**Background**

Installers who fit out wiring closets need an open relay rack with cable managers: a floor-standing frame for 19-inch equipment, open on all sides, with vertical cable paths beside it and a ladder runway overhead. Patch panels are worked on from one side, power and UPS backs from the other. About 2,000 dressed racks are needed a year.

**Goals**
- Take EIA-310 panels, at least 40 units high, on both faces.
- Carry 544 kg spread over the height, its centre of mass up to 75 mm off the posts' mid-plane, with a factor of 1.5 on yield.
- Let data cables up to 8 mm thick leave the vertical path level with each unit.
- Bend data bundles to no less than 90 mm radius where they leave the runway.
- Keep power cords apart from data cables.
- Close the patch-side cable paths with doors that open at least 170°.
- Let a UPS be replaced without moving other equipment.

**Constraints**
- Ships flat and is assembled on site. No piece is longer than 2.4 m; the bare frame weighs at most 18 kg.
- At most 450 mm deep on the floor, and 950 mm wide below the runway with doors shut.
- Four M16 floor anchors stand on 406 x 317 mm.
- The runway joins the building's: 305 mm over the rails, rails 38 mm high, underside 2,297 mm above the floor. Before it is joined it bears 45 kg spread, or 15 kg at either end.
- Two UPSs, 1U and 2U, 436 mm wide and 488 mm deep, weigh 15 and 23 kg. Their supports bear 45 kg each and sag at most 3 mm.
- Three vertical PDUs, up to 52 x 65 x 1,690 mm and 6 kg, hang by two buttons (head 12, neck 6) 1,556 mm apart. They come off without tools and withstand a 200 N sideways push.
- Frame, runway and doors are bonded to one earth point.
- Dry indoor rooms.

---

**Two posts, and threads in them**

The 18 kg limit settles the frame first. Four posts would fit within 450 mm of floor, but the second pair alone adds 10 kg to a frame that comes to about 16 kg with two. So I use two uprights and let the base take the overhang.

Each upright carries 135 rack holes in each flange, 540 in the frame, all #12-24. A folded steel channel of 2.5 mm would weigh 5.7 kg, close to an aluminium one, but offers only 2.4 turns of thread. An extruded 6061-T6 channel can put metal where the threads are: flanges 10 mm thick, which give nine turns, and a web of 4.8 mm. The section is 76.2 x 32.5 mm. It weighs 5.1 kg at 2,134 mm long and leaves 451 mm clear between the uprights. Forty-five units fit between the base and top angles.

The load is 544 x 9.81 = 5,337 N, and 75 mm of offset makes 400 N m, or 200 N m an upright. At the base bolt holes the section modulus is about 14,900 mm³, so bending gives 13 MPa, and compression adds 4. The uprights are far from their limit; thread depth sets their thickness.

The base works harder. Two extruded angles, 152.4 x 88.9 x 7 mm, clasp the uprights and make the floor depth 381 mm. If the floor bears only at heel and toe, about a quarter of the load, 1.29 kN, sits on the toe, 137 mm from the end of the root radius. That is 178 N m. Over 200 mm of working length it gives 109 MPa, against a yield of 240. In the standing leg the moment is 197 N m, and the lower bolt holes leave 178 mm of that length, so the stress there is 136 MPa. Angles 6.35 mm thick would see 165 MPa, a factor of only 1.46. Each joint has two M10 bolts, 38 mm apart in height. They take this moment as a pull of about 2.6 kN, and they stop the upright from turning on a single bolt. Light 38.1 mm angles tie the tops.

**Where the cables and PDUs go**

Two PDUs side by side need 52 + 22 + 52 = 126 mm, so I make each vertical manager 142 mm wide. The PDUs hang on the service side of the right manager, in keyholes in its back sheet. Raised pads round the keyholes lie level with the post flanges, so the PDU backs sit flat.

The third could hang beside them if that manager grew by about 74 mm, and the row has room for it. But cords from the left half of the rack would then cross the backs of the units. I give the left manager a second channel on the service side for power cords, closed by eight swinging bars, and stand the third PDU in front of it on two arms from the upright. Data stays on the patch side. The bundle that climbs the left manager runs in front of the divider; behind it, it would share the power channel for about 700 mm.

For data I want one exit a unit. Forty-four fingers on each post edge separate 45 units. Their T-shaped tips leave a slit of about 9.4 mm, so an 8 mm cable passes through and then lies behind the tip. Fingers cut from the posts' 1.5 mm sheet would put a thin edge under every cable. I mould them in PC-ABS V0, eleven to a section, with ribs that root in two ribs along the spine. At 32,000 sections a year a mould is justified.

The doors must not hang on plastic. Two steel brackets in each manager, each hidden behind a pair of fingers, reach past the tips and carry lift-off hinges and magnetic catches. With the hinge on the outer corner, a door swings 199°.

**Holding the runway above a narrow top**

The runway rails lie 305 mm apart overall, while the top angles reach only 76 mm from the mid-plane, so the stand-offs cannot stand on the angles. A 6 mm steel plate, 360 x 106 mm, bridges them, with a stand-off welded near each end. Two J-bolts pass between the angles and hook into notches in their lower edges.

The worst case is 15 kg at the far end, 646 mm beyond the plate's edge: 95 N m, plus about 3 for the runway itself. A nut at 4 N m pulls 4/(0.2 x 0.008) = 2.5 kN, so the pair holds 5 kN x 53 mm = 265 N m. The hook's 8 mm lever puts 20 N m on an 8 mm rod, about 400 MPa in bending, so the bolts are hardened to class 8.8. A plain mild-steel hook would open.

One stand-off taking the whole 105 N m at its own centre sees 105 MPa at its bolt holes, with S235 yielding at 235. The same moment twists the plate between that stand-off and the top angle: 3 x 105/(0.106 x 0.006²) gives 83 MPa in shear, against about 135. Bundles leave over rolled drop-outs with a 104 mm radius under the cable. Power cords run in hooks outside the service-side rail.

**UPSs**

Each UPS lies on a 2.5 mm steel shelf whose floor runs from the patch face of the uprights to 240 mm behind their service face. That is 78 mm past the middle of the UPS. It draws out towards the patch side after four screws; its ears pass the fingers with nearly 5 mm a side.

**Making it**

The uprights and angles are extruded, sawn and drilled. Posts, backs and doors are turret-punched and folded, which asks for one thickness a piece and holes clear of the bends. Shelves, feet, arms and horizontal managers are laser-cut and folded, with reliefs where flanges meet. Gate bars, at 16,000 a year, come from a die. The runway is welded in a jig and coated afterwards. Threads and earth seats are masked. Screws, nuts, hinges, catches, lugs and wave washers are bought.

**Order on site**

Base angles, uprights and top angles go together first, are squared and anchored. The managers arrive welded, with fingers, doors and gates fitted; each takes three bolts through an upright web and has a foot that levels by 3 mm each way. Then come the runway stand, runway, drop-outs and hooks, then panels and shelves, then the PDU arms, UPSs and PDUs. The site's earth wire and the cables are last.

**Check**

- Units: met by the bare frame, 45 on each face. Once dressed, the service face loses four to the PDU arms' plates and eight to the UPS shelves, whose floors overlap a panel in the unit below by 1.7 mm, which leaves 33.
- 544 kg: met on the working, 136 MPa against 240 at the base angle's lower bolt holes, a factor of 1.76. It rests on my guess of 200 mm of working length, which a load test must confirm.
- Cable exits: met, 9.4 mm slits, one a unit.
- Bundle radius: met, 104 mm.
- Power apart from data: met. Overhead and in the right manager they are apart, and in the left one the divider stands between them up to 1,895 mm, with about 100 mm of air above that.
- Doors: met, 199°. As it swings, a door reaches 554 mm from the rack's middle, in front of the next bay. Each catch holds only about half its 3 kg on the coated strike.
- UPS replacement: missed in part. No other equipment has to move, but the shelf has no rails. It carries a UPS for about the first 230 mm; the 23 kg one then needs two people. Each shelf must get a stop that halts the UPS at 150 mm of travel until it is firmly held and the stop released; how it catches a bought UPS has to be worked out.
- Flat shipping: met for the frame, and no piece is longer than 2,134 mm; missed for the managers, which travel built up, 166 mm thick and up to about 470 mm deep. Their backs and door brackets must be screwed to the posts on site, not welded; stiffness, bonding and room for the screws against the upright webs then have to be worked out.
- Frame mass: met, about 16 kg.
- Floor depth and width: met, 381 mm, and 824 mm over the outer fingers.
- Anchors: met, 22 mm holes on 406 x 317 mm.
- Runway joint: met, 305 mm wide, 38 mm rails, underside at 2,297 mm.
- Runway load: met on the working, 98 N m against 265. It depends on the J-bolt nuts being set to 4 N m.
- Shelf load and sag: to be tested; I estimate 2.4 mm under 45 kg.
- PDU and UPS fit: met, keyholes 1,556 mm apart, and shelves 446 mm wide inside for units of 436.
- PDUs without tools: met, lift 14 mm and draw off.
- 200 N on a PDU: to be tested. On the left, 44 N m pries the arm's plate about an edge only 6 mm from its four screws, which then see some 110 MPa. The right-hand pads are not worked out.
- Earthing: masked seats, serrated screws and three jumpers lead to one stud; the resistance is to be tested.
- Dry indoor rooms: met, apart from masked threads and earth seats the steel is painted, zinc-plated or blackened, which is enough where it stays dry.

The model that follows still lacks two changes, the UPS stops and the screwed managers. Both hold up its release.

design.py (build123d, millimetres) builds the pieces and their assembly, and ends with product, the parts list, where each made piece names the folder of its shop programs. Its other words: bodies: what moves as one, the first standing still; joins: how the copies of a body hold; joints: a tree, each at 0 in the pose drawn; after: joints that move first; holds_by: the pair that keeps a setting, or hand, or load; lifts_off: kept on by its weight, or free to be pulled out; stops: copies that meet at the end of a range; cables: drawn only; order: each copy with the way it comes from, and how far; show: about six seconds of the product at work; stands: false if it is held, hung or bolted down; mounted: what a wall, door or bench holds; comes_out: pulls right out; carries: the load of its use; yearly: how many are made in a year; spec: the ratings, loads, sizes and flows of such a product; tools: tool points with their payload. Part 1 of 2:

FILE: design.py
"""Two-post 19-inch relay rack with cable managers and runway. The service side faces -y, the patch side +y."""
from math import asin, cos, degrees, radians, sin, sqrt

from build123d import *


SIDES = (-1, 1)
UP = (Align.CENTER, Align.CENTER, Align.MIN)
DOWN = (Align.CENTER, Align.CENTER, Align.MAX)

# EIA-310 rack faces, tapped #12-24 UNC
U, UNITS, U_BOTTOM = 44.45, 45, 88.9
U_HOLES = (6.35, 22.225, 38.1)
COLUMN_X, PANEL_W, PANEL_GAP = 232.55, 482.6, 0.8
SCREW_D, SCREW_PITCH, SCREW_L, LONG_SCREW_L = 5.486, 1.058, 12.7, 15.9
EAR_HOLE, EAR_SLOT = 6.5, 9.5

# Fasteners and their holes
M10, M10_PITCH, M10_HOLE = 10, 1.5, 11
M8, M8_PITCH, M8_HOLE = 8, 1.25, 9
M6, M6_PITCH, M6_HOLE = 6, 1, 6.6
M3, M3_PITCH = 3, 0.5
M10_WASHER_T, LUG_T, LUG_REACH, LUG_BARREL = 2, 1.7, 18, 5.5
RIVET_D, RIVET_HOLE, TAPPING_D, TAPPING_HOLE = 4, 4.3, 4.2, 3.3

# Frame
RACK_H, RACK_X, RACK_Y = 2134, 258, 38.1
FLANGE_W = 32.5
WEB_T, FLANGE_T, UPRIGHT_ROOT = 4.8, 10, 2
BASE_W, BASE_H, BASE_T, BASE_ROOT = 152.4, 88.9, 7, 8
BASE_X = RACK_X - 1.5  # the angles' ends stay clear of the managers
TOP_W, TOP_T, TOP_ROOT = 38.1, 3.2, 3
ANCHOR_D, ANCHOR_X, ANCHOR_Y = 22, 203, 158.5
BOLT_X, BASE_BOLT_Z, TOP_BOLT_Z, WASHER_T = 240, (30, 68), 2114, 2.2
JUNCTION_D, JUNCTION_Y, JUNCTION_Z = 13.5, 15.5, (130, 1025, 1975)
EARTH_Z = 2112

# Vertical managers: the left one has a channel on both sides, the right one on the patch side only
SHEET_T, LONG_BEND_R, PLATE_T, BRACKET_T = 1.5, 2.5, 3, 2
MANAGER_W = 142
OUTER_X, MANAGER_X = RACK_X + MANAGER_W, RACK_X + MANAGER_W / 2
POST_Z, POST_FLANGE, POST_FAR, WIDE_NEAR, NARROW_NEAR = (60, 2088), 19, 62, -66, 0
BACK_Z, BACK_FLANGE = (170, 1895), 30
WINDOW_W, WINDOW_H, WINDOW_PITCH, WINDOWS, WINDOW_Z = 76, 68, 146, 10, 1033
TIE_D, TIE_PITCH, TIE_Z = 6, 24, 186
LACE_SLOT, LACE_X, LACE_KEYS, LACE_PITCH, LACE_Z = (100, 10), 28, 19, 80, 300
FINGERS, SECTIONS, FINGER_T, DRAFT = 11, 4, 3.5, 1
SPINE_Y, SPINE_HOLE, SPINE_SCREW_Y, SECTION_SCREWS, SPINE_SCREW_PITCH = (41, 68), 4.8, 51, 4, 3 * U
FINGER_ROOT, FINGER_NECK, FINGER_BLEND = 13, 9, 5
TIP_Y, TIP_W, TIP_H = 226, 8, 35
SPINE_RIB_Y, RIB_END, RIB_W, RIB_H, RIB_SLOPE, FINGER_EDGE = (44.5, 64.5), 222, 2.4, 8.5, 2, 1
SECTION_Z = [U_BOTTOM + (6 + FINGERS * n) * U for n in range(SECTIONS)]
FOOT_L, FOOT_W, FOOT_H, FOOT_TOE, FOOT_SHIFT = 150, 26, 55, 16, 25
TONGUE_Y, TONGUE_W, TONGUE_H, FOOT_BOLT_Z, FOOT_BOLT_PITCH, FOOT_LEVEL = 27, 46, 108, 92, 28, 6

# Doors lift off two hinges; steel brackets behind two fingers carry hinges and catches, and a jumper earths each door
BRACE_Z = [U_BOTTOM + n * U for n in (16, 39)]
BRACE_T, BRACE_LEG, BRACE_HEEL, BRACE_EAR, BRACE_EARTH = 2.5, 22, 18, (19, 44), (57.5, 215)
PAD_Y, PAD_TOP = (236, 264.5), 32  # beyond the fingertips, so that cords still pass between them
HINGE_L, HINGE_LEAF, HINGE_T, KNUCKLE_R, HINGE_PIN, HINGE_LIFT = 60, 25, 2, 5, 6, 23
HINGE_HOLE, HINGE_HOLES, HINGE_RISE = 16, (8, 22), PAD_TOP + 1
HINGE_X, HINGE_Y, HINGE_Z = OUTER_X + KNUCKLE_R, PAD_Y[0] + HINGE_LEAF, [z + HINGE_RISE for z in BRACE_Z]
DOOR_T, DOOR_D, DOOR_Y, DOOR_Z = 1.2, 20, HINGE_Y + KNUCKLE_R + 1, POST_Z
DOOR_OPEN, DOOR_RANGE = {-1: 90, 1: 74}, 199.5
DOOR_EARTH = (8, BRACE_Z[1] - 30)
CATCH_L, CATCH_D, CATCH_EAR, CATCH_PITCH, CATCH_RISE, CATCH_Y = 32, 13, 3, 24, 16, DOOR_Y - 7
STRIKE_L, STRIKE_W, STRIKE_D = 76, 19, 15.5

# Cable gates on the left manager, all of steel, earthed through their rivets
GATE_Z = [336 + 253 * n for n in range(7)] + [2028]
ARM_REACH, ARM_W, ARM_T, ARM_EDGE, ARM_H, ARM_FOOT, ARM_RIVET_PITCH, ARM_INSET = 112, 16, 2.5, 1, 56, 96, 80, 11
GATE_SPAN, GATE_END, GATE_W, GATE_T, GATE_OPEN = MANAGER_W - 2 * ARM_INSET, 9, 28, 2, 100
STUD_D, STUD_L, STUD_HEAD, STUD_PLAY, NOTCH_W, CATCH_STUD_L, STUD_LEAD = 6, 2.7, 12, 0.3, 8, 4, 2
WAVE_BORE, WAVE_T = 6.4, 0.5  # DIN 137 M6, 1.6 high when free
GATE_Y = WIDE_NEAR - ARM_REACH
GATE_RANGE = 360 - degrees(asin((GATE_W + STUD_D) / 2 / GATE_SPAN))

# PDUs hang by two buttons in keyholes
PDU_W, PDU_D, PDU_OFFSET, PDU_Z, LEFT_PDU_Z = 52, 65, 37, (238, 1925), (243, 1877)
BUTTON_HEAD, BUTTON_NECK, KEY_DROP, KEY_PLAY = 12, 6, 14, 1
SEAT, SEAT_R, SEAT_RISE = (24, 36), 4, 9  # pads round the backbone's keyholes, level with the posts' flanges
PDU_ARM_X, PDU_ARM_Y, PDU_ARM_W, PDU_ARM_H, PDU_ARM_END, LEFT_PDU_X = 1 - RACK_X, -260, 30, 2 * U - PANEL_GAP, -316, -292
ROOT_T, ROOT_HOLE_Z = 6, [end * hole for end in SIDES for hole in U_HOLES[:2]]
PDU_ARM_Z = [U_BOTTOM + n * U for n in (5, 40)]
BUTTON_Z = [z - KEY_DROP for z in PDU_ARM_Z]

# Equipment
BLANK_Z = U_BOTTOM + 40.5 * U
DUCT_Z = [U_BOTTOM + n * U for n in (31, 37)]
PATCH_Z = [U_BOTTOM + (32.5 + n) * U for n in range(4)]
DUCT_W, DUCT_H, DUCT_WINDOW, DUCT_WINDOW_X = 430, 2 * U - PANEL_GAP, (88, 68), 121
DUCT_D, DUCT_LIP, DUCT_ROOT, DUCT_SLOT, DUCT_PITCH, DUCT_SLOTS = 64, 12, 24, 15, 40, 10
DUCT_STOP, DUCT_OPEN = 15, (DUCT_SLOTS - 1) * DUCT_PITCH + DUCT_SLOT  # the end fingers' longer lips stop the cover
COVER_L, COVER_T, COVER_RISE, COVER_LEG, BARB, BARB_RAMP = DUCT_OPEN - 1, 1.5, 15, 1, 1.6, 2.8
COVER_NOSE, COVER_LEAD = 8, 1.2
PATCH_H, PORT_PITCH, GROUP_PITCH = 22, 17, DUCT_W / 4
SHELF_W, SHELF_D, SHELF_H, SHELF_LIP = 451, 175, 3 * U - PANEL_GAP, 15  # 446 inside, for a 17.5 in chassis
SHELF_T, SHELF_R, SHELF_TAIL, SHELF_TAIL_W = 2.5, 1.5, 240, 300
SHELF_Z = [U_BOTTOM + n * U + PANEL_GAP / 2 for n in (19, 23)]  # the floors lie on the unit grid
SHELF_SCREW_Z = [n * U + U_HOLES[1] - PANEL_GAP / 2 for n in (0, 2)]
UPS_W, UPS_D, UPS_UNITS = 436, 488, (2, 1)
BEZEL, HANDLE_X, HANDLE_L, HANDLE_D, HANDLE_T = 12, 145, 116, 38, 10

# Runway, earthed by a jumper to the rack's stud; on site its ends are spliced to further lengths
RAIL_L, RAIL_H, RAIL_W, RAIL_X, RAIL_Y, RAIL_Z = 1220, 38, 10, 89, 147.5, 2316
RAIL_R, TUBE_T, TUBE_R = 2.5, 1.5, 2.5  # the rails are bright bar, the rungs hollow
RAIL_HOLE, RAIL_PITCH, RAIL_HOLES = 8, 40, 31
RUNG_W, RUNG_H, RUNG_L = 25, 13, 2 * RAIL_Y - RAIL_W
RUNG_X = [RAIL_X + 6 * RAIL_PITCH * n for n in range(-2, 3)]
RAIL_TOP = RAIL_Z + RAIL_H / 2
DROP_W, DROP_R, DROP_ANGLE, DROP_FLAT, DROP_TAIL, DROP_TIE_PITCH = 254, 102, 80, 10, 20, 51
DROP_T, DROP_RIVET_PITCH, DROP_HOLE = 2, 200, 4.8
DECK_W, DECK_L, DECK_T = 106, 360, 6
DECK_Z = RACK_H + DECK_T
J_R, J_TOP, J_TIP, J_THREAD = 8, 2172, 16, 36
J_NOTCH_W, J_NOTCH_D = 10, 8  # in the top angle's lower edge
J_Y = RACK_Y + TOP_T / 2 - J_R
J_BEND_Z = RACK_H - TOP_W + J_NOTCH_D + sqrt((J_R - M8 / 2) ** 2 - (TOP_T / 2) ** 2)
STAND_X, STAND_W, STAND_T, STAND_FOOT, STAND_PITCH = -15, 32, 6, 43, 27
STRAP_W, STRAP_T, STRAP_BACK, STRAP_BOLT_Z, STRAP_TAB = 40, 6, 12, 2282, 10
STAND_HEAD, POST_STRAP_W, RAIL_BOLT_X = 44, 44, (-11, 11)
KEEPER_X = {side: RAIL_X + RAIL_PITCH * n for side, n in zip(SIDES, (-4, -5))}
KEEPER_W, KEEPER_TOP, KEEPER_BASE, KEEPER_BOLT_PITCH = 40, 2492, 57, 28
RAIL_EARTH_X = RAIL_X - 10 * RAIL_PITCH
HOOK_X = [RAIL_X + RAIL_PITCH * n for n in (-9, 7)]
HOOK_W, HOOK_T, HOOK_REACH, HOOK_RISE, HOOK_R = 25, 4, 152, 92, 32


def bent(points, t, radius=None):
    """Section of a strip t thick whose middle runs through the points; the inside radius is t unless given."""
    with BuildSketch() as section:
        with BuildLine():
            FilletPolyline(*points, radius=(radius or t) + t / 2)
        trace(line_width=t)
    return section.sketch


def keyhole():
    """A PDU button's neck seats at the origin; its head goes in above."""
    with BuildSketch() as key:
        with Locations((0, (KEY_DROP + KEY_PLAY) / 2)):
            SlotCenterToCenter(KEY_DROP, BUTTON_NECK + KEY_PLAY, rotation=90)
        with Locations((0, KEY_DROP)):
            Circle((BUTTON_HEAD + 2 * KEY_PLAY) / 2)
    return key.sketch


def ear_holes(units):
    """The four outer EIA-310 holes of a panel, about its middle."""
    return [(side * COLUMN_X, end * (units * U / 2 - U_HOLES[0])) for side in SIDES for end in SIDES]


def ear_slots(units):
    with BuildSketch() as slots:
        with Locations(ear_holes(units)):
            SlotOverall(EAR_SLOT, EAR_HOLE)
    return slots.sketch


# ---- Frame

PANEL_HOLE_Z = [U_BOTTOM + n * U + hole for n in range(UNITS) for hole in U_HOLES]
FRAME_BOLT_Z = [*BASE_BOLT_Z, TOP_BOLT_Z]


def make_upright():
    with BuildPart() as upright:
        with BuildSketch() as channel:
            Rectangle(FLANGE_W, 2 * RACK_Y, align=(Align.MAX, Align.CENTER))
            with Locations((-WEB_T, 0)):
                Rectangle(FLANGE_W, 2 * (RACK_Y - FLANGE_T), align=(Align.MAX, Align.CENTER), mode=Mode.SUBTRACT)
            fillet(channel.vertices().group_by(Axis.X)[1], UPRIGHT_ROOT)
            fillet(channel.vertices().group_by(Axis.X)[0] + channel.vertices().group_by(Axis.X)[-1], 0.8)
        extrude(amount=RACK_H)
        with BuildSketch(Plane.XZ):
            with Locations([(COLUMN_X - RACK_X, z) for z in PANEL_HOLE_Z]):
                Circle(SCREW_D / 2)
            with Locations([(BOLT_X - RACK_X, z) for z in FRAME_BOLT_Z]):
                Circle(M10 / 2)
        extrude(amount=RACK_Y, both=True, mode=Mode.SUBTRACT)
        with BuildSketch(Plane.YZ):
            with Locations([(side * JUNCTION_Y, z) for side in SIDES for z in JUNCTION_Z]):
                Circle(JUNCTION_D / 2)
            with Locations((0, EARTH_Z)):
                Circle(M6_HOLE / 2)
        extrude(amount=-WEB_T, mode=Mode.SUBTRACT)
    return upright.part


def angle_section(w, h, t, root):
    """An extruded angle with its heel at the origin."""
    with BuildSketch() as angle:
        Polygon((0, 0), (w, 0), (w, t), (t, t), (t, h), (0, h), align=None)
        fillet(angle.vertices().sort_by_distance((t, t, 0))[0], root)
        fillet([angle.vertices().sort_by_distance(tip)[0] for tip in ((w, t, 0), (t, h, 0))], t / 2)
    return angle.sketch


def make_base_angle():
    with BuildPart() as angle:
        with BuildSketch(Plane.YZ):
            add(angle_section(BASE_W, BASE_H, BASE_T, BASE_ROOT))
        extrude(amount=BASE_X, both=True)
        with Locations([Location((side * BOLT_X, 0, z), (90, 0, 0)) for side in SIDES for z in BASE_BOLT_Z]):
            Hole(M10_HOLE / 2)
        with Locations([(side * ANCHOR_X, ANCHOR_Y - RACK_Y) for side in SIDES]):
            Hole(ANCHOR_D / 2)
    return angle.part


def make_top_angle():
    with BuildPart() as angle:
        with BuildSketch(Plane.YZ):
            add(angle_section(TOP_W, TOP_W, TOP_T, TOP_ROOT))
        extrude(amount=RACK_X, both=True)
        with Locations([Location((side * BOLT_X, 0, RACK_H - TOP_BOLT_Z), (90, 0, 0)) for side in SIDES]):
            Hole(M10_HOLE / 2)
        with BuildSketch(Plane.XZ):
            with Locations((0, TOP_W)):
                SlotOverall(2 * J_NOTCH_D, J_NOTCH_W, rotation=90)
        extrude(amount=-TOP_T, mode=Mode.SUBTRACT)
    return angle.part


# ---- Vertical managers

SPINE_SCREW_Z = [z + (n - (SECTION_SCREWS - 1) / 2) * SPINE_SCREW_PITCH for z in SECTION_Z for n in range(SECTION_SCREWS)]
ARM_RIVET_Z = [z + end * ARM_RIVET_PITCH / 2 for z in GATE_Z for end in SIDES]
FOOT_BOLT_Y = [TONGUE_Y + end * FOOT_BOLT_PITCH / 2 for end in SIDES]
DOOR_RIVET_Z = [z + hole for z in HINGE_Z for hole in HINGE_HOLES]
STRIKE_RISE = sum(HINGE_HOLES) / 2
BUTTONS = [(side * PDU_OFFSET, z) for side in SIDES for z in BUTTON_Z]


def manager_post(near, hand, outer):
    """A channel whose back lies at x = 0 and whose flanges point along hand."""
    mid, tip = SHEET_T / 2, hand * POST_FLANGE
    with BuildPart() as post:
        with BuildSketch(Plane.XY.offset(POST_Z[0])):
            add(bent([(tip, near + mid), (hand * mid, near + mid), (hand * mid, POST_FAR - mid), (tip, POST_FAR - mid)], SHEET_T, LONG_BEND_R))
        extrude(amount=POST_Z[1] - POST_Z[0])
        with BuildSketch(Plane.YZ):
            with Locations([(SPINE_SCREW_Y, z) for z in SPINE_SCREW_Z]):
                Circle(TAPPING_HOLE / 2)
            with Locations([(y, FOOT_BOLT_Z) for y in FOOT_BOLT_Y] if outer else [(JUNCTION_Y, z) for z in JUNCTION_Z]):
                Circle((M6_HOLE if outer else M10_HOLE) / 2)
        extrude(amount=hand * SHEET_T, mode=Mode.SUBTRACT)
        if near == WIDE_NEAR:
            with Locations([Location((hand * ARM_INSET, near, z), (90, 0, 0)) for z in ARM_RIVET_Z]):
                Hole(RIVET_HOLE / 2, SHEET_T)
    return post.part


def make_wide_inner_post():
    return manager_post(WIDE_NEAR, -1, outer=False)


def make_wide_outer_post():
    return manager_post(WIDE_NEAR, 1, outer=True)


def make_narrow_inner_post():
    return manager_post(NARROW_NEAR, 1, outer=False)


def make_narrow_outer_post():
    return manager_post(NARROW_NEAR, -1, outer=True)


def manager_back(openings, hand):
    """A shallow channel between the posts; the middle junction bolt passes its flange on the side of hand."""
    x, mid = MANAGER_W / 2 - 1.5 * SHEET_T, SHEET_T / 2
    with BuildPart() as back:
        with BuildSketch(Plane.XY.offset(BACK_Z[0])):
            add(bent([(-x, BACK_FLANGE), (-x, mid), (x, mid), (x, BACK_FLANGE)], SHEET_T, LONG_BEND_R))
        extrude(amount=BACK_Z[1] - BACK_Z[0])
        with BuildSketch(Plane.XZ):
            add(openings)
            with Locations((0, TIE_Z)), GridLocations(TIE_PITCH, 0, 5, 1):
                Circle(TIE_D / 2)
        extrude(amount=-SHEET_T, mode=Mode.SUBTRACT)
        with Locations(Location((hand * x, JUNCTION_Y - SHEET_T, JUNCTION_Z[1]), (0, 90, 0))):
            Hole(M10_HOLE / 2, SHEET_T)
    return back.part


def make_backbone(embossed=True):
    with BuildSketch() as openings:
        with Locations((0, WINDOW_Z)), GridLocations(0, WINDOW_PITCH, 1, WINDOWS):
            RectangleRounded(WINDOW_W, WINDOW_H, 8)
        with Locations(BUTTONS):
            add(keyhole())
    with BuildPart() as back:
        add(manager_back(openings.sketch, -1))
        if embossed:
            for y, mode in ((0, Mode.ADD), (SHEET_T, Mode.SUBTRACT)):
                with BuildSketch(Plane.XZ.offset(-y)):
                    with Locations([(x, z + SEAT_RISE) for x, z in BUTTONS]):
                        RectangleRounded(*(size + 2 * SHEET_T for size in SEAT), SEAT_R + SHEET_T)
                extrude(amount=SHEET_T, taper=45, mode=mode)
            extrude(Plane.XZ * openings.sketch, SHEET_T, mode=Mode.SUBTRACT)
    return back.part


def make_divider():
    with BuildSketch() as openings:
        with Locations((0, WINDOW_Z)), GridLocations(2 * LACE_X, WINDOW_PITCH, 2, WINDOWS):
            SlotOverall(*LACE_SLOT, rotation=90)
        with Locations([(0, LACE_Z + n * LACE_PITCH) for n in range(LACE_KEYS)]):
            add(keyhole())
            with Locations((0, (LACE_PITCH + KEY_DROP) / 2)):
                Circle(TIE_D / 2)
    return manager_back(openings.sketch, 1)


def make_finger_section():
    """Eleven T-tipped fingers along x, one a rack unit, on a spine along y. Their ribs root in two ribs along the spine."""
    neck = TIP_Y - TIP_W
    half = [(SPINE_Y[1], FINGER_ROOT / 2), (neck - FINGER_BLEND, FINGER_NECK / 2), (neck, FINGER_NECK / 2 + FINGER_BLEND), (neck, TIP_H / 2), (TIP_Y, TIP_H / 2)]
    with BuildPart() as section:
        with BuildSketch() as comb:
            with Locations((SPINE_Y[0], 0)):
                Rectangle(SPINE_Y[1] - SPINE_Y[0], FINGERS * U - PANEL_GAP, align=(Align.MIN, Align.CENTER))
            with GridLocations(0, U, 1, FINGERS):
                Polygon(*[(x, -y) for x, y in half], *half[::-1], align=None)
            fillet(comb.vertices(), 3)
        extrude(amount=FINGER_T)
        draft(section.faces().filter_by(Plane.XY, reverse=True), Plane.XY, DRAFT)
        fillet(section.edges().group_by(Axis.Z)[-1], FINGER_EDGE)
        with BuildSketch(Plane.XY.offset(FINGER_T)):
            with Locations([(y, 0) for y in SPINE_RIB_Y]):
                SlotOverall((FINGERS - 1) * U + 4 * RIB_W, RIB_W, rotation=90)
        extrude(amount=RIB_H, taper=DRAFT)
        with BuildSketch(Plane.XY.offset(FINGER_T)):
            with Locations(((SPINE_RIB_Y[0] + RIB_END) / 2, 0)), GridLocations(0, U, 1, FINGERS):
                RectangleRounded(RIB_END - SPINE_RIB_Y[0], RIB_W, 0.8)
        extrude(amount=RIB_H, taper=DRAFT)
        flanks = [face for face in section.faces() if FINGER_T + 1 < face.center().Z < FINGER_T + RIB_H - 1]
        fillet(ShapeList(flanks).edges().group_by(Axis.Z)[0], 0.6)
        split(bisect_by=Plane(Location((SPINE_Y[1], 0, FINGER_T + RIB_H), (0, RIB_SLOPE, 0))), keep=Keep.BOTTOM)
        with Locations((SPINE_SCREW_Y, 0)), GridLocations(0, SPINE_SCREW_PITCH, 1, SECTION_SCREWS):
            Hole(SPINE_HOLE / 2)
    return section.part


def make_foot():
    """The tongue stands at y = 0, inside the outer post; the sole points to -x."""
    toe, heel, edge, mid = FOOT_SHIFT - FOOT_L / 2, FOOT_SHIFT + FOOT_L / 2, TONGUE_W / 2, PLATE_T / 2
    with BuildPart() as foot:
        with BuildSketch(Plane.XZ.offset(-toe)):
            add(bent([(-FOOT_W, mid), (-mid, mid), (-mid, TONGUE_H)], PLATE_T))
        extrude(amount=-FOOT_L)
        with BuildSketch(Plane.YZ) as outline:
            Polygon((toe, 0), (heel, 0), (heel, FOOT_H), (edge, FOOT_H), (edge, TONGUE_H), (-edge, TONGUE_H), (-edge, FOOT_H), (toe, FOOT_TOE), align=None)
            fillet(outline.vertices().filter_by_position(Axis.Y, FOOT_TOE, TONGUE_H), 4)
            with Locations((0, FOOT_BOLT_Z)), GridLocations(FOOT_BOLT_PITCH, 0, 2, 1):
                SlotCenterToCenter(FOOT_LEVEL, M6_HOLE, rotation=90, mode=Mode.SUBTRACT)
        extrude(amount=-FOOT_W, mode=Mode.INTERSECT)
    return foot.part

def make_door_bracket():
    """A U of angle section, welded across the posts by its ears and its arms' heels. The arms lie behind the fingers at z = 0; either pad takes a hinge or a catch."""
    t, mid, x = BRACE_T, BRACE_T / 2, MANAGER_W / 2
    floor, edge, ears = -FINGER_ROOT / 2, FINGER_ROOT / 2, x - 2 * t - 1
    relief_y, relief_z = POST_FAR + 3 * t, floor + 2.5 * t
    with BuildPart() as bracket:
        with BuildSketch(Plane.XZ.offset(-PAD_Y[1])):
            add(bent([(mid - x, PAD_TOP), (mid - x, floor + mid), (x - mid, floor + mid), (x - mid, PAD_TOP)], t))
        extrude(amount=PAD_Y[1] - POST_FAR)
        with BuildSketch(Plane.YZ) as flank:
            Polygon((POST_FAR, relief_z), (relief_y, relief_z), (relief_y, floor), (PAD_Y[1], floor), (PAD_Y[1], PAD_TOP), (PAD_Y[0], PAD_TOP), (PAD_Y[0], edge),
                    (POST_FAR + BRACE_LEG, edge), (POST_FAR, BRACE_HEEL), align=None)
            fillet(flank.vertices().filter_by_position(Axis.Y, edge, PAD_TOP), 3)
        extrude(amount=x, both=True, mode=Mode.INTERSECT)
        with BuildSketch(Plane.YZ):
            add(bent([(POST_FAR + mid, BRACE_EAR[1]), (POST_FAR + mid, floor + mid), (POST_FAR + BRACE_LEG, floor + mid)], t))
        extrude(amount=ears, both=True)
        with BuildSketch(Plane.XZ.offset(-POST_FAR)):
            with Locations((0, edge)):
                RectangleRounded(2 * (ears - BRACE_EAR[0]), 2 * BRACE_EAR[1], 6, align=(Align.CENTER, Align.MIN))
        extrude(amount=-t, mode=Mode.SUBTRACT)
        with BuildSketch():
            with Locations((0, POST_FAR + BRACE_LEG)):
                RectangleRounded(2 * (x - BRACE_LEG), PAD_Y[1], 15, align=(Align.CENTER, Align.MIN))
            with Locations([(side * BRACE_EARTH[0], BRACE_EARTH[1]) for side in SIDES]):
                Circle(M6_HOLE / 2)
        extrude(amount=floor, mode=Mode.SUBTRACT)
        with BuildSketch(Plane.YZ):
            with Locations([(HINGE_Y - HINGE_HOLE, HINGE_RISE - hole) for hole in HINGE_HOLES]):
                Circle(RIVET_HOLE / 2)
            with Locations((CATCH_Y, CATCH_RISE)), GridLocations(0, CATCH_PITCH, 1, 2):
                Circle(M3 / 2)
        extrude(amount=x, both=True, mode=Mode.SUBTRACT)
    return bracket.part


def make_door():
    """Both flanges are pierced alike, so that it hangs on either hand; the free one is the grip."""
    x, y = (MANAGER_W - DOOR_T) / 2, DOOR_D - DOOR_T / 2
    with BuildPart() as door:
        with BuildSketch(Plane.XY.offset(DOOR_Z[0])):
            add(bent([(-x, 0), (-x, y), (x, y), (x, 0)], DOOR_T, LONG_BEND_R))
        extrude(amount=DOOR_Z[1] - DOOR_Z[0])
        with Locations([Location((0, HINGE_Y + HINGE_HOLE - DOOR_Y, z), (0, 90, 0)) for z in DOOR_RIVET_Z]):
            Hole(RIVET_HOLE / 2)
        with Locations(Location((0, *DOOR_EARTH), (0, 90, 0))):
            Hole(M6_HOLE / 2)
    return door.part


def make_strike():
    """The steel angle in the door's free flange that the magnet holds."""
    mid = SHEET_T / 2
    with BuildPart() as strike:
        with BuildSketch():
            add(bent([(STRIKE_W, mid), (mid, mid), (mid, STRIKE_D)], SHEET_T))
        extrude(amount=STRIKE_L / 2, both=True)
        fillet(strike.edges().filter_by(Axis.Y).group_by(Axis.X)[-1] + strike.edges().filter_by(Axis.X).group_by(Axis.Y)[-1], 2)
        with Locations([Location((0, HINGE_Y + HINGE_HOLE - DOOR_Y, hole - STRIKE_RISE), (0, 90, 0)) for hole in HINGE_HOLES]):
            Hole(RIVET_HOLE / 2)
    return strike.part


def make_gate_arm():
    """A hat-shaped loop of round-edged strip: two feet on the post, and a nose with the stud's hole."""
    leg, mid = (ARM_H - ARM_T) / 2, ARM_T / 2
    half = [(ARM_FOOT / 2, mid), (leg, mid), (leg, ARM_REACH - mid)]
    with BuildPart() as arm:
        with BuildLine(Plane.YZ):
            FilletPolyline(*half, *[(-y, z) for y, z in half[::-1]], radius=ARM_T + mid)
        with BuildSketch(Plane.XZ.offset(-ARM_FOOT / 2)):
            with Locations((0, mid)):
                RectangleRounded(ARM_W, ARM_T, ARM_EDGE)
        sweep()
        with GridLocations(0, ARM_RIVET_PITCH / 2, 1, 3):
            Hole(RIVET_HOLE / 2)
    return arm.part


def make_gate_bar():
    """Turns about the origin, against a wave washer's friction. Its notch drops behind the catch stud's head."""
    half, notch = GATE_W / 2, NOTCH_W / 2
    with BuildPart() as bar:
        with BuildSketch() as outline:
            Rectangle(GATE_SPAN + GATE_END, GATE_W, align=(Align.MIN, Align.CENTER))
            with Locations((GATE_SPAN, STUD_D / 2 - notch)):
                Circle(notch, mode=Mode.SUBTRACT)
                Polygon((notch, 0), (-notch, 0), (-2 * notch, -half), (1.2 * notch, -half), align=None, mode=Mode.SUBTRACT)
            fillet([v for v in outline.vertices() if v.X > 0 and abs(v.Y) > notch], 1.5)
            Circle(half)
            Circle((STUD_D + STUD_PLAY) / 2, mode=Mode.SUBTRACT)
        extrude(amount=GATE_T)
    return bar.part


def make_pdu_arm():
    """A channel that ends in a keyhole tab; web and flanges are welded to the root plate."""
    t, mid, half = PLATE_T, PLATE_T / 2, PDU_ARM_H / 2
    web, tip, root, end = PDU_ARM_X + mid, PDU_ARM_X + PDU_ARM_W, -RACK_Y - ROOT_T, PDU_ARM_Y + mid
    with BuildPart() as arm:
        with BuildSketch():
            add(bent([(web, root), (web, end), (PDU_ARM_END, end)], t))
        extrude(amount=half - 3 * t, both=True)
        with BuildSketch(Plane.XZ.offset(-root)):
            add(bent([(tip, half - mid), (web, half - mid), (web, mid - half), (tip, mid - half)], t))
        extrude(amount=root - PDU_ARM_Y - 3 * t)
        with BuildSketch(Plane.XZ.offset(-PDU_ARM_Y)):
            with Locations((LEFT_PDU_X, -KEY_DROP)):
                add(keyhole())
        extrude(amount=-t, mode=Mode.SUBTRACT)
        with Locations((PDU_ARM_X + 0.6 * PDU_ARM_W, (root + end) / 2)), GridLocations(0, TIE_PITCH, 1, 5):
            Hole(TIE_D / 2)
    return arm.part


def make_root_plate():
    """Flat, with four EIA-310 holes; it covers the left upright's flange."""
    with BuildPart() as plate:
        with BuildSketch():
            with Locations((PDU_ARM_X, 0)):
                RectangleRounded(FLANGE_W - RACK_X - PDU_ARM_X, PDU_ARM_H, 1, align=(Align.MIN, Align.CENTER))
            with Locations([(-COLUMN_X, z) for z in ROOT_HOLE_Z]):
                Circle(EAR_HOLE / 2, mode=Mode.SUBTRACT)
        extrude(amount=ROOT_T)
    return plate.part


# ---- Panels and shelves

def make_blank_panel():
    with BuildPart() as panel:
        with BuildSketch():
            RectangleRounded(PANEL_W, U - PANEL_GAP, 2)
            add(ear_slots(1), mode=Mode.SUBTRACT)
        extrude(amount=BRACKET_T)
    return panel.part


def make_horizontal_manager():
    """Horizontal manager, 2U: a panel with two windows and two rows of lipped fingers."""
    t, y, z = BRACKET_T, (DUCT_H - BRACKET_T) / 2, DUCT_D - BRACKET_T / 2
    half = [(DUCT_H / 2 - DUCT_STOP, z), (y, z), (y, t / 2)]
    with BuildPart() as duct:
        with BuildSketch():
            RectangleRounded(PANEL_W, DUCT_H, 2)
            with GridLocations(0, DUCT_H, 1, 2):
                Rectangle(DUCT_W + 3 * t, 6 * t, mode=Mode.SUBTRACT)  # bend reliefs
            add(ear_slots(2), mode=Mode.SUBTRACT)
        extrude(amount=t)
        with BuildSketch(Plane.YZ):
            add(bent(half + [(-a, b) for a, b in half[::-1]], t))
        extrude(amount=DUCT_W / 2, both=True)
        with Locations((0, 0, DUCT_D)):
            Box(DUCT_OPEN, DUCT_H - 2 * DUCT_LIP, t, align=DOWN, mode=Mode.SUBTRACT)
        with BuildSketch():
            with GridLocations(2 * DUCT_WINDOW_X, 0, 2, 1):
                RectangleRounded(*DUCT_WINDOW, 3)
        extrude(amount=t, mode=Mode.SUBTRACT)
        with BuildSketch(Plane.XZ):
            with Locations((0, DUCT_ROOT + DUCT_D / 2)), GridLocations(DUCT_PITCH, 0, DUCT_SLOTS, 1):
                RectangleRounded(DUCT_SLOT, DUCT_D, 6)
        extrude(amount=DUCT_H / 2, both=True, mode=Mode.SUBTRACT)
    return duct.part


def make_manager_cover():
    """An extrusion that stands on the fingers' lips and snaps behind them. Its long legs take up the lean of the bent fingers, and 30 degree ramps let it be pulled off."""
    edge, leg, top = DUCT_H / 2 - 2 * BRACKET_T, DUCT_H / 2 - DUCT_LIP - 0.1, COVER_RISE + COVER_T
    catch, nose = -BRACKET_T, -BRACKET_T - COVER_NOSE
    hook = [(leg, COVER_RISE), (leg, catch), (leg + BARB, catch - BARB_RAMP), (leg - COVER_LEAD, nose)]
    half = [*[(y - COVER_LEG, z) for y, z in hook], *hook[::-1], (edge - COVER_T, COVER_RISE), (edge - COVER_T, 0), (edge, 0), (edge, top)]
    with BuildPart() as cover:
        with BuildSketch(Plane.YZ) as section:
            Polygon(*half, *[(-y, z) for y, z in half[::-1]], align=None)
            fillet(section.vertices().group_by(Axis.Y)[-1], COVER_T)
        extrude(amount=COVER_L / 2, both=True)
    return cover.part


def make_shelf():
    """A tray on two gussets. Its floor's top lies at z = 0 and its ears' back at y = 0.
    The floor runs through between the uprights and on under the unit's tail."""
    t, mid, r = SHELF_T, SHELF_T / 2, SHELF_R
    x, lips = SHELF_W / 2 - mid, SHELF_W / 2 - 4 * t
    front, back, tail = 2 * RACK_Y - mid, mid - SHELF_D, mid - SHELF_TAIL
    with BuildPart() as shelf:
        with BuildSketch(Plane.XZ.offset(3 * t)):
            add(bent([(-x, SHELF_H), (-x, -mid), (x, -mid), (x, SHELF_H)], t, r))
        extrude(amount=SHELF_D - 6 * t)
        with BuildSketch(Plane.YZ):
            Polygon((-SHELF_LIP, SHELF_H), (-SHELF_D, SHELF_H), (-SHELF_D, SHELF_LIP - 2 * t), align=None)
        extrude(amount=SHELF_W / 2, both=True, mode=Mode.SUBTRACT)
        with BuildSketch(Plane.YZ):
            add(bent([(front, -SHELF_LIP), (front, -mid), (back, -mid), (back, -SHELF_LIP)], t, r))
        extrude(amount=lips, both=True)
        with Locations((0, 3 * t - SHELF_D)):
            Box(SHELF_TAIL_W + 4 * t, 3 * t, SHELF_LIP, align=(Align.CENTER, Align.MAX, Align.MAX), mode=Mode.SUBTRACT)
        with BuildSketch(Plane.YZ):
            add(bent([(-SHELF_D / 2, -mid), (tail, -mid), (tail, -SHELF_LIP)], t, r))
        extrude(amount=SHELF_TAIL_W / 2, both=True)
        with BuildSketch(Plane.XY.offset(3 * t)):
            for side in SIDES:
                add(bent([(side * x, -4 * t), (side * x, -mid), (side * PANEL_W / 2, -mid)], t, r))
        extrude(amount=SHELF_H - 3 * t)
        with BuildSketch(Plane.XZ):  # the ears' slots run right through their bends
            for side in SIDES:
                with Locations([(side * (COLUMN_X - EAR_SLOT / 2), z) for z in SHELF_SCREW_Z]):
                    SlotOverall(2 * EAR_SLOT, EAR_HOLE)
                    Rectangle(EAR_SLOT, EAR_HOLE, align=(Align.MAX if side > 0 else Align.MIN, Align.CENTER))
        extrude(amount=3 * t, mode=Mode.SUBTRACT)
    return shelf.part


# ---- Runway

RAIL_HOLE_X = [x for n in range(RAIL_HOLES) if (x := (n - RAIL_HOLES // 2) * RAIL_PITCH) + RAIL_X not in RUNG_X and abs(x + RAIL_X - STAND_X) > STRAP_W / 2]
RAIL_STAND_X = [STAND_X + x - RAIL_X for x in RAIL_BOLT_X]
STAND_Y = [side * RAIL_Y + RAIL_W / 2 for side in SIDES]


def make_runway_rail():
    with BuildPart() as rail:
        with BuildSketch(Plane.YZ):
            RectangleRounded(RAIL_W, RAIL_H, RAIL_R)
        extrude(amount=RAIL_L / 2, both=True)
        with Locations([Location((x, 0, 0), (90, 0, 0)) for x in RAIL_HOLE_X]):
            Hole(RAIL_HOLE / 2)
        with Locations([Location((x, 0, 0), (90, 0, 0)) for x in RAIL_STAND_X]):
            Hole(M8_HOLE / 2)
    return rail.part


def make_rung():
    with BuildPart() as rung:
        with BuildSketch(Plane.XZ):
            RectangleRounded(RUNG_W, RUNG_H, TUBE_R)
            RectangleRounded(RUNG_W - 2 * TUBE_T, RUNG_H - 2 * TUBE_T, TUBE_R - TUBE_T, mode=Mode.SUBTRACT)
        extrude(amount=RUNG_L / 2, both=True)
        with Locations((0, 0, RUNG_H / 2)), GridLocations(0, DROP_RIVET_PITCH, 1, 2):
            Hole(RIVET_HOLE / 2, RUNG_H / 2)
    return rung.part


def make_drop_out():
    """Lies on a rung whose top is at z = 0, and falls away toward +x."""
    t, mid, a = DROP_T, DROP_T / 2, radians(DROP_ANGLE)
    lip, r = -RUNG_W / 2 - mid, DROP_R + mid
    tail = Location((DROP_FLAT + r * sin(a), 0, r * cos(a) - DROP_R), (0, DROP_ANGLE, 0))
    with BuildPart() as drop:
        with BuildSketch(Plane.XZ):
            with BuildLine():
                FilletPolyline((lip, -RUNG_H), (lip, mid), (DROP_FLAT, mid), radius=t + mid)
                arc = JernArc((DROP_FLAT, mid), (1, 0), r, -DROP_ANGLE)
                PolarLine(arc @ 1, DROP_TAIL, -DROP_ANGLE)
            trace(line_width=t)
        extrude(amount=DROP_W / 2, both=True)
        with GridLocations(0, DROP_RIVET_PITCH, 1, 2):
            Hole(DROP_HOLE / 2)
        with Locations(tail * Pos(DROP_TAIL / 2, 0)), GridLocations(0, DROP_TIE_PITCH, 1, 5):
            Hole(TIE_D / 2, t)
    return drop.part


def make_runway_plate():
    with BuildPart() as plate:
        with BuildSketch():
            RectangleRounded(DECK_W, DECK_L, 4)
            with Locations([(0, side * J_Y) for side in SIDES]):
                Circle(M8_HOLE / 2, mode=Mode.SUBTRACT)
        extrude(amount=DECK_T)
    return plate.part


def make_j_bolt():
    """The shank stands on the z axis, between the top angles; the crook seats in an angle's notch. Its nut takes 4 N m."""
    with BuildPart() as bolt:
        with BuildLine(Plane.YZ):
            Line((0, J_TOP), (0, J_BEND_Z))
            JernArc((0, J_BEND_Z), (0, -1), J_R, 180)
            Line((2 * J_R, J_BEND_Z), (2 * J_R, J_BEND_Z + J_TIP))
        with BuildSketch(Plane.XY.offset(J_TOP)):
            Circle(M8 / 2)
        sweep()
    return bolt.part


def make_stand_off():
    """Its foot is welded to the plate. The rail is bolted to its head, at y = 0."""
    mid, top, neck = STAND_T / 2, RAIL_TOP - DECK_Z, RAIL_TOP - RAIL_H - DECK_Z
    half = [(STAND_W / 2, 0), (STAND_W / 2, neck - STAND_T), (STAND_HEAD / 2, neck), (STAND_HEAD / 2, top)]
    with BuildPart() as stand:
        with BuildSketch(Plane.YZ):
            add(bent([(STAND_T - STAND_FOOT, mid), (mid, mid), (mid, top)], STAND_T))
        extrude(amount=STAND_HEAD / 2, both=True)
        with BuildSketch(Plane.XZ) as outline:
            Polygon(*half, *[(-x, z) for x, z in half[::-1]], align=None)
            fillet(outline.vertices().filter_by(lambda corner: corner.Y > 0), 3)
            with Locations([(0, STRAP_BOLT_Z - DECK_Z - n * STAND_PITCH) for n in range(3)] + [(x, RAIL_Z - DECK_Z) for x in RAIL_BOLT_X]):
                Circle(M8_HOLE / 2, mode=Mode.SUBTRACT)
        extrude(amount=STAND_FOOT, both=True, mode=Mode.INTERSECT)
    return stand.part


def rail_strap(width, tab_bolts, tab_hole, rail_bolts, rail_hole):
    """A stepped extrusion: the rail stands on its ledge, and bolts through the rail draw its back and the plate at y = 0 together."""
    top, back, foot = RAIL_H / 2, -RAIL_W - STRAP_BACK, STRAP_BOLT_Z - RAIL_Z - STRAP_TAB
    with BuildPart() as strap:
        with BuildSketch(Plane.YZ) as section:
            Polygon((0, foot), (0, -top), (-RAIL_W, -top), (-RAIL_W, top), (back, top), (back, -top - STRAP_T), (-STRAP_T, -top - STRAP_T), (-STRAP_T, foot), align=None)
            fillet(section.vertices(), 1)
        extrude(amount=width / 2, both=True)
        with BuildSketch(Plane.XZ):
            with Locations([(x, STRAP_BOLT_Z - RAIL_Z) for x in tab_bolts]):
                Circle(tab_hole / 2)
            with Locations([(x, 0) for x in rail_bolts]):
                Circle(rail_hole / 2)
        extrude(amount=-back, mode=Mode.SUBTRACT)
    return strap.part


def make_stand_off_strap():
    return rail_strap(STRAP_W, [0], M8_HOLE, RAIL_BOLT_X, M8)


def make_post_strap():
    return rail_strap(POST_STRAP_W, [end * KEEPER_BOLT_PITCH / 2 for end in SIDES], M6_HOLE, [0], M6)


def make_retaining_post():
    """Flat, with the lower bolts' line at y = 0; the third bolt goes through the rail."""
    with BuildPart() as post:
        with BuildSketch() as outline:
            with Locations((0, -STRAP_TAB)):
                Rectangle(KEEPER_BASE, RAIL_TOP - STRAP_BOLT_Z + STRAP_TAB, align=(Align.CENTER, Align.MIN))
            Rectangle(KEEPER_W, KEEPER_TOP - STRAP_BOLT_Z, align=(Align.CENTER, Align.MIN))
            fillet(outline.vertices(), 3)
            with Locations(*[(end * KEEPER_BOLT_PITCH / 2, 0) for end in SIDES], (0, RAIL_Z - STRAP_BOLT_Z)):
                Circle(M6_HOLE / 2, mode=Mode.SUBTRACT)
        extrude(amount=PLATE_T)
    return post.part


def make_cord_hook():
    """Bolted to the rail's face at the origin."""
    mid, top = HOOK_T / 2, (RAIL_H - HOOK_T) / 2
    r = HOOK_R + mid
    with BuildPart() as hook:
        with BuildSketch(Plane.YZ):
            with BuildLine():
                FilletPolyline((-mid, -HOOK_W / 2), (-mid, top), (r - HOOK_REACH, top), radius=HOOK_T + mid)
                arc = JernArc((r - HOOK_REACH, top), (-1, 0), r, -90)
                Line(arc @ 1, (-HOOK_REACH, top + HOOK_RISE))
            trace(line_width=HOOK_T)
        extrude(amount=HOOK_W / 2, both=True)
        fillet(hook.edges().filter_by(Axis.Y).group_by(Axis.Z)[-1], 4)
        with Locations(Rot(90, 0, 0)):
            Hole(M6_HOLE / 2, HOOK_T)
    return hook.part


# ---- Bought parts: their outsides only

def hex_bolt(d, length, flats, head):
    with BuildPart() as bolt:
        with BuildSketch():
            RegularPolygon(flats / 2, 6, major_radius=False)
        extrude(amount=head)
        Cylinder(d / 2, length, align=DOWN)
    return bolt.part


def flange_nut(d, flats, flange):
    with BuildPart() as nut:
        with BuildSketch():
            RegularPolygon(flats / 2, 6, major_radius=False)
        extrude(amount=d)
        Cylinder(flange / 2, d / 6, align=UP)
        Hole(d / 2)
    return nut.part


def pan_screw(d, length, head, height):
    with BuildPart() as screw:
        Cylinder(head / 2, height, align=UP)
        fillet(screw.edges().sort_by(Axis.Z)[-1], height / 2)
        Cylinder(d / 2, length, align=DOWN)
        with Locations([Location((0, 0, height), (0, 0, turn)) for turn in (0, 90)]):
            Box(head / 2, 1, height, mode=Mode.SUBTRACT)
    return screw.part


def washer(bore, d, t):
    with BuildPart() as ring:
        Cylinder(d / 2, t, align=UP)
        Hole(bore / 2)
    return ring.part


def blind_rivet(grip, sunk=False):
    with BuildPart() as rivet:
        if sunk:
            Cone(RIVET_D / 2, RIVET_D, RIVET_D / 2, align=DOWN)
        else:
            Cone(4.2, 2.5, 1.5, align=UP)
        Cylinder(RIVET_D / 2, grip, align=DOWN)
        with Locations((0, 0, -grip)):
            Cone(2, 2.9, 4, align=DOWN)
    return rivet.part


def shoulder_rivet(shoulder, lead):
    """A gate's stud; lead is the height of the cone under its head."""
    r, head = STUD_D / 2, STUD_HEAD / 2
    with BuildPart() as stud:
        with BuildSketch(Plane.XZ):
            Polygon((0, -ARM_T - 1), (3.2, -ARM_T - 1), (3.2, -ARM_T), (RIVET_D / 2, -ARM_T), (RIVET_D / 2, 0), (r, 0), (r, shoulder),
                    (head, shoulder + lead), (head - 1.5, shoulder + lead + 2), (0, shoulder + lead + 2), align=None)
        revolve(axis=Axis.Z)
    return stud.part


def make_earth_lug():
    """The wire leaves along +x."""
    with BuildPart() as lug:
        with BuildSketch():
            with Locations((2.5, 0)):
                SlotOverall(15, 10)
            Circle(3.2, mode=Mode.SUBTRACT)
        extrude(amount=LUG_T)
        with Locations(Location((LUG_REACH, 0, LUG_BARREL / 2 + 0.1), (0, 90, 0))):
            Cylinder(LUG_BARREL / 2, 10, align=DOWN)
    return lug.part


def make_lock_washer():
    with BuildPart() as washer:
        Cylinder(9.05, WASHER_T, align=UP)
        Hole(5.1)
        Box(10, 0.5, 2 * WASHER_T, align=(Align.MIN, Align.CENTER, Align.CENTER), mode=Mode.SUBTRACT)
    return washer.part

def hinge_leaf(hand, up):
    """Half of a lift-off flag hinge, open flat on z = 0: up is -1 for the lower leaf, with the pin, and 1 for the door's."""
    side, long = up * hand, HINGE_L / 2 - 0.5
    with BuildPart() as leaf:
        with Locations((side * HINGE_LEAF / 2, up * (0.5 + long / 2), HINGE_T / 2)):
            Box(HINGE_LEAF, long, HINGE_T)
        fillet(leaf.edges().filter_by(Axis.Z).sort_by(lambda edge: side * edge.center().X)[-2:], 2 * HINGE_T)
        with Locations([(side * HINGE_HOLE, up * y, HINGE_T) for y in HINGE_HOLES]):
            CounterSinkHole(RIVET_HOLE / 2, RIVET_D, counter_sink_angle=90)
        with Locations(Location((0, 0, KNUCKLE_R), (-90, 0, 0))):
            with Locations((0, 0, up * (0.5 + long / 2))):
                Cylinder(KNUCKLE_R, long)
            if up > 0:
                Hole(HINGE_PIN / 2 + 0.05)
            else:
                with Locations((0, 0, HINGE_LIFT)):
                    Cylinder(HINGE_PIN / 2, HINGE_LIFT + long, align=DOWN)
                chamfer(leaf.edges().sort_by(Axis.Y)[-1], HINGE_PIN / 5)
    return leaf.part


def make_hinge_ring():
    with BuildPart() as ring:
        with Locations(Location((0, 0, KNUCKLE_R), (90, 0, 0))):
            Cylinder(KNUCKLE_R, 0.96)
            Hole(HINGE_PIN / 2 + 0.05)
    return ring.part


def make_magnetic_catch():
    """It seats at x = 0; its poles face +y."""
    with BuildPart() as catch:
        Box(CATCH_EAR, CATCH_D - 1, CATCH_L, align=(Align.MIN, Align.CENTER, Align.CENTER))
        with Locations((0, DOOR_Y - CATCH_Y)):
            Box(CATCH_D, CATCH_D, 15, align=(Align.MIN, Align.MAX, Align.CENTER))
        with BuildSketch(Plane.YZ):
            with GridLocations(0, CATCH_PITCH, 1, 2):
                SlotOverall(6, 3.5)
        extrude(amount=CATCH_EAR, mode=Mode.SUBTRACT)
    return catch.part


def make_post_cap():
    with BuildPart() as cap:
        with Locations((0, 1.2, PLATE_T / 2)):
            Box(KEEPER_W + 2.4, 26, PLATE_T + 2.4, align=(Align.CENTER, Align.MAX, Align.CENTER))
        fillet(cap.edges().group_by(Axis.Y)[-1], 1.2)
        Box(KEEPER_W - 0.8, 26, PLATE_T, align=(Align.CENTER, Align.MAX, Align.MIN), mode=Mode.SUBTRACT)
    return cap.part


def make_patch_panel():
    with BuildPart() as panel:
        with BuildSketch():
            RectangleRounded(PANEL_W, U - PANEL_GAP, 2)
            Rectangle(DUCT_W, PATCH_H, mode=Mode.SUBTRACT)
            add(ear_slots(1), mode=Mode.SUBTRACT)
        extrude(amount=SHEET_T)
        with GridLocations(0, U - PANEL_GAP - SHEET_T, 1, 2):
            Box(DUCT_W, SHEET_T, 12, align=DOWN)
    return panel.part


def make_jack_block():
    """24 RJ45 jacks (11.9 x 6.8) in four groups, with their wire slots behind."""
    with BuildPart() as block:
        with Locations((0, 0, 4)):
            Box(DUCT_W, PATCH_H, 26, align=DOWN)
        with BuildSketch(Plane.XY.offset(4)):
            with GridLocations(GROUP_PITCH, 0, 4, 1), GridLocations(PORT_PITCH, 0, 6, 1):
                Rectangle(11.9, 6.8)
                for w, h in ((6.3, 4.9), (4.06, 6.2)):  # latch slots
                    Rectangle(w, h, align=(Align.CENTER, Align.MAX))
        extrude(amount=-14, mode=Mode.SUBTRACT)
        with BuildSketch(Plane.XY.offset(-22)):
            with GridLocations(GROUP_PITCH, 0, 4, 1), GridLocations(PORT_PITCH, 0, 6, 1):
                Rectangle(8, 4)
            with GridLocations(GROUP_PITCH, 0, 3, 1):
                Rectangle(2, PATCH_H)
        extrude(amount=8, mode=Mode.SUBTRACT)
    return block.part


# Pin slots (x, y, wide, high) of IEC 60320 and NEMA sockets
C13 = [(-7, -2, 2.2, 5), (7, -2, 2.2, 5), (0, 2, 2.2, 5)]
C19 = [(-6.5, -4, 6.5, 2.2), (6.5, -4, 6.5, 2.2), (0, 4, 6.5, 2.2)]
NEMA_5_15 = [(-6.35, 4, 2, 9), (6.35, 4, 2, 7), (0, -7.9, 5.4, 5.4)]
NEMA_5_20 = NEMA_5_15 + [(-8, 4, 5, 2)]


def outlet(w, h, slots):
    """The groove round a socket's boss, and its pin slots."""
    with BuildSketch() as face:
        RectangleRounded(w + 4, h + 4, 4)
        RectangleRounded(w, h, 2, mode=Mode.SUBTRACT)
        for x, y, wide, high in slots:
            with Locations((x, y)):
                Circle(wide / 2) if wide == high else Rectangle(wide, high)
    return face.sketch


def pdu(span, sockets, sheet):
    """A vertical PDU with its back at y = 0; sheet is the thickness that its buttons hang in."""
    face = Plane.XZ.offset(PDU_D)
    with BuildPart() as unit:
        with Locations((0, -PDU_D / 2, span[0])):
            Box(PDU_W, PDU_D, span[1] - span[0], align=UP)
        fillet(unit.edges().filter_by(Axis.Z), 2)
        with BuildSketch(face):
            add(sockets)
            with Locations((0, 984)):  # display, network ports
                Rectangle(30, 28)
            with Locations((-11, 1077), (11, 1077), (-11, 1047)):
                Rectangle(14, 13)
        extrude(amount=-6, mode=Mode.SUBTRACT)
        with BuildSketch(face):
            with Locations((0, 984)), GridLocations(24, 58, 2, 2):  # keys
                Circle(6)
        extrude(amount=1.5)
        with Locations((0, -PDU_D / 2, span[1])):  # cord gland
            Cylinder(11, 12, align=UP)
        with Locations([Location((0, 0, z), (-90, 0, 0)) for z in BUTTON_Z]):
            Cylinder(BUTTON_NECK / 2, sheet + KEY_PLAY, align=UP)
            with Locations((0, 0, sheet + KEY_PLAY)):
                Cylinder(BUTTON_HEAD / 2, 2.5, align=UP)
    return unit.part


def make_pdu():
    """Three banks of IEC 60320 C13 and C19 outlets, each with its breaker."""
    with BuildSketch() as sockets:
        for top in (1543, 909, 567):
            with Locations([(0, top - 24 * n) for n in (0, 1, 2, 3, 4, 5, 8, 9, 10, 11)]):
                add(outlet(23, 15.8, C13))
            with Locations((0, top - 156), (0, top - 298)):
                add(outlet(28, 20, C19))
        with Locations((-6, 1661)), GridLocations(0, 65, 1, 3):
            RectangleRounded(20, 44, 3)
        with Locations((0, 1661)), GridLocations(0, 65, 1, 4):  # seams of the breakers' covers
            Rectangle(PDU_W - 6, 1)
    return pdu(PDU_Z, sockets.sketch, SHEET_T)


def make_left_pdu():
    """Three banks of NEMA 5-20 outlets."""
    with BuildSketch() as sockets:
        for top in (1408, 870, 545):
            with Locations([(0, top - 38 * n) for n in range(8)]):
                add(outlet(25, 25, NEMA_5_20))
    return pdu(LEFT_PDU_Z, sockets.sketch, PLATE_T)


def ups(units, recesses, covers, side_screws=()):
    """Stands on z = 0, with its ears' back at y = 0 and two handles on its front."""
    h, back = units * U - PANEL_GAP, Plane.XZ.offset(UPS_D)
    with BuildPart() as unit:
        with Locations((0, BEZEL)):
            Box(UPS_W, UPS_D + BEZEL, h, align=(Align.CENTER, Align.MAX, Align.MIN))
        fillet(unit.edges().filter_by(Axis.Y), 2)
        with BuildSketch(Plane.XZ.shift_origin((0, 0, h / 2))):
            Rectangle(PANEL_W, h)
            add(ear_slots(units), mode=Mode.SUBTRACT)
        extrude(amount=-BRACKET_T)
        with BuildSketch(Plane.XY.offset(h / 2)):
            for side in SIDES:
                a, b = (side * HANDLE_X + end * HANDLE_L / 2 for end in SIDES)
                add(bent([(a, BEZEL), (a, BEZEL + HANDLE_D), (b, BEZEL + HANDLE_D), (b, BEZEL)], HANDLE_T, radius=3))
        extrude(amount=HANDLE_T / 2, both=True)
        for y in side_screws:
            with Locations(Location((0, y, h / 2), (0, 90, 0))):
                Cylinder(4.5, UPS_W + 2)
        with BuildSketch(back):
            add(recesses)
        extrude(amount=-6, mode=Mode.SUBTRACT)
        with BuildSketch(back):
            add(covers)
        extrude(amount=3)
    return unit.part


def make_ups_1u():
    with BuildSketch() as recesses:
        with Locations((36, U / 2)), GridLocations(27, 0, 6, 1):
            add(outlet(21, 24, NEMA_5_15))
        with Locations((-64, U / 2)), GridLocations(7, 7, 5, 5):  # vent
            Rectangle(4.5, 4.5)
        with Locations((-148, U / 2), (-124, U / 2)):  # data ports
            Rectangle(12, 10)
    with BuildSketch() as covers:
        with Locations((167, U / 2)):
            Rectangle(70, 32)
        with Locations((-102, U / 2)):
            Rectangle(18, 10)
        with Locations((-186, U / 2)):
            Circle(9)
    return ups(1, recesses.sketch, covers.sketch, (-286, -215))


def make_ups_2u():
    with BuildSketch() as recesses:
        with Locations((138, U)), GridLocations(32, 36, 4, 2):
            add(outlet(23, 26, NEMA_5_20))
        with Locations((-126, U)):  # fan behind its guard
            Circle(36)
            with PolarLocations(0, 4):
                Rectangle(40, 2.5, rotation=45, align=(Align.MIN, Align.CENTER), mode=Mode.SUBTRACT)
            Circle(12, mode=Mode.SUBTRACT)
    with BuildSketch() as covers:
        with Locations((38, 58)):
            Rectangle(58, 38)
        with Locations((-180, U)):
            Rectangle(16, 26)
        with Locations((38, 22)):
            Circle(9)
    return ups(2, recesses.sketch, covers.sketch)


# ---- Places

def at(x, y, z, axis):
    """A fastener whose head or nut faces along axis."""
    return Location(Plane((x, y, z), x_dir=(0, 0, 1) if axis[2] == 0 else (1, 0, 0), z_dir=axis))


def facing(x, y, z, way):
    """A flat piece whose z points along way in y, with its y upright."""
    return Location(Plane((x, y, z), x_dir=(-way, 0, 0), z_dir=(0, way, 0)))


def turned(side):
    return Rot(0, 0, 90 - 90 * side)


def flipped(side):
    return Rot(0, 90 - 90 * side, 0)


def behind(bolts, grip):
    """The places of the nuts on bolts that grip this thickness."""
    return [place * Pos(0, 0, -grip) * Rot(180, 0, 0) for place in bolts]


def swung(side):
    pivot = Pos(side * HINGE_X, HINGE_Y)
    return pivot * Rot(0, 0, -side * DOOR_OPEN[side]) * pivot.inverse()


FINGER_FACES = [(side * x, side * out) for side in SIDES for x, out in ((RACK_X, -1), (OUTER_X, 1))]
ARM_X = (ARM_INSET - OUTER_X, -ARM_INSET - RACK_X)
WASHERS = [at(side * BOLT_X, way * (RACK_Y + (TOP_T if z == TOP_BOLT_Z else BASE_T)), z, (0, way, 0)) for way in SIDES for side in SIDES for z in FRAME_BOLT_Z]
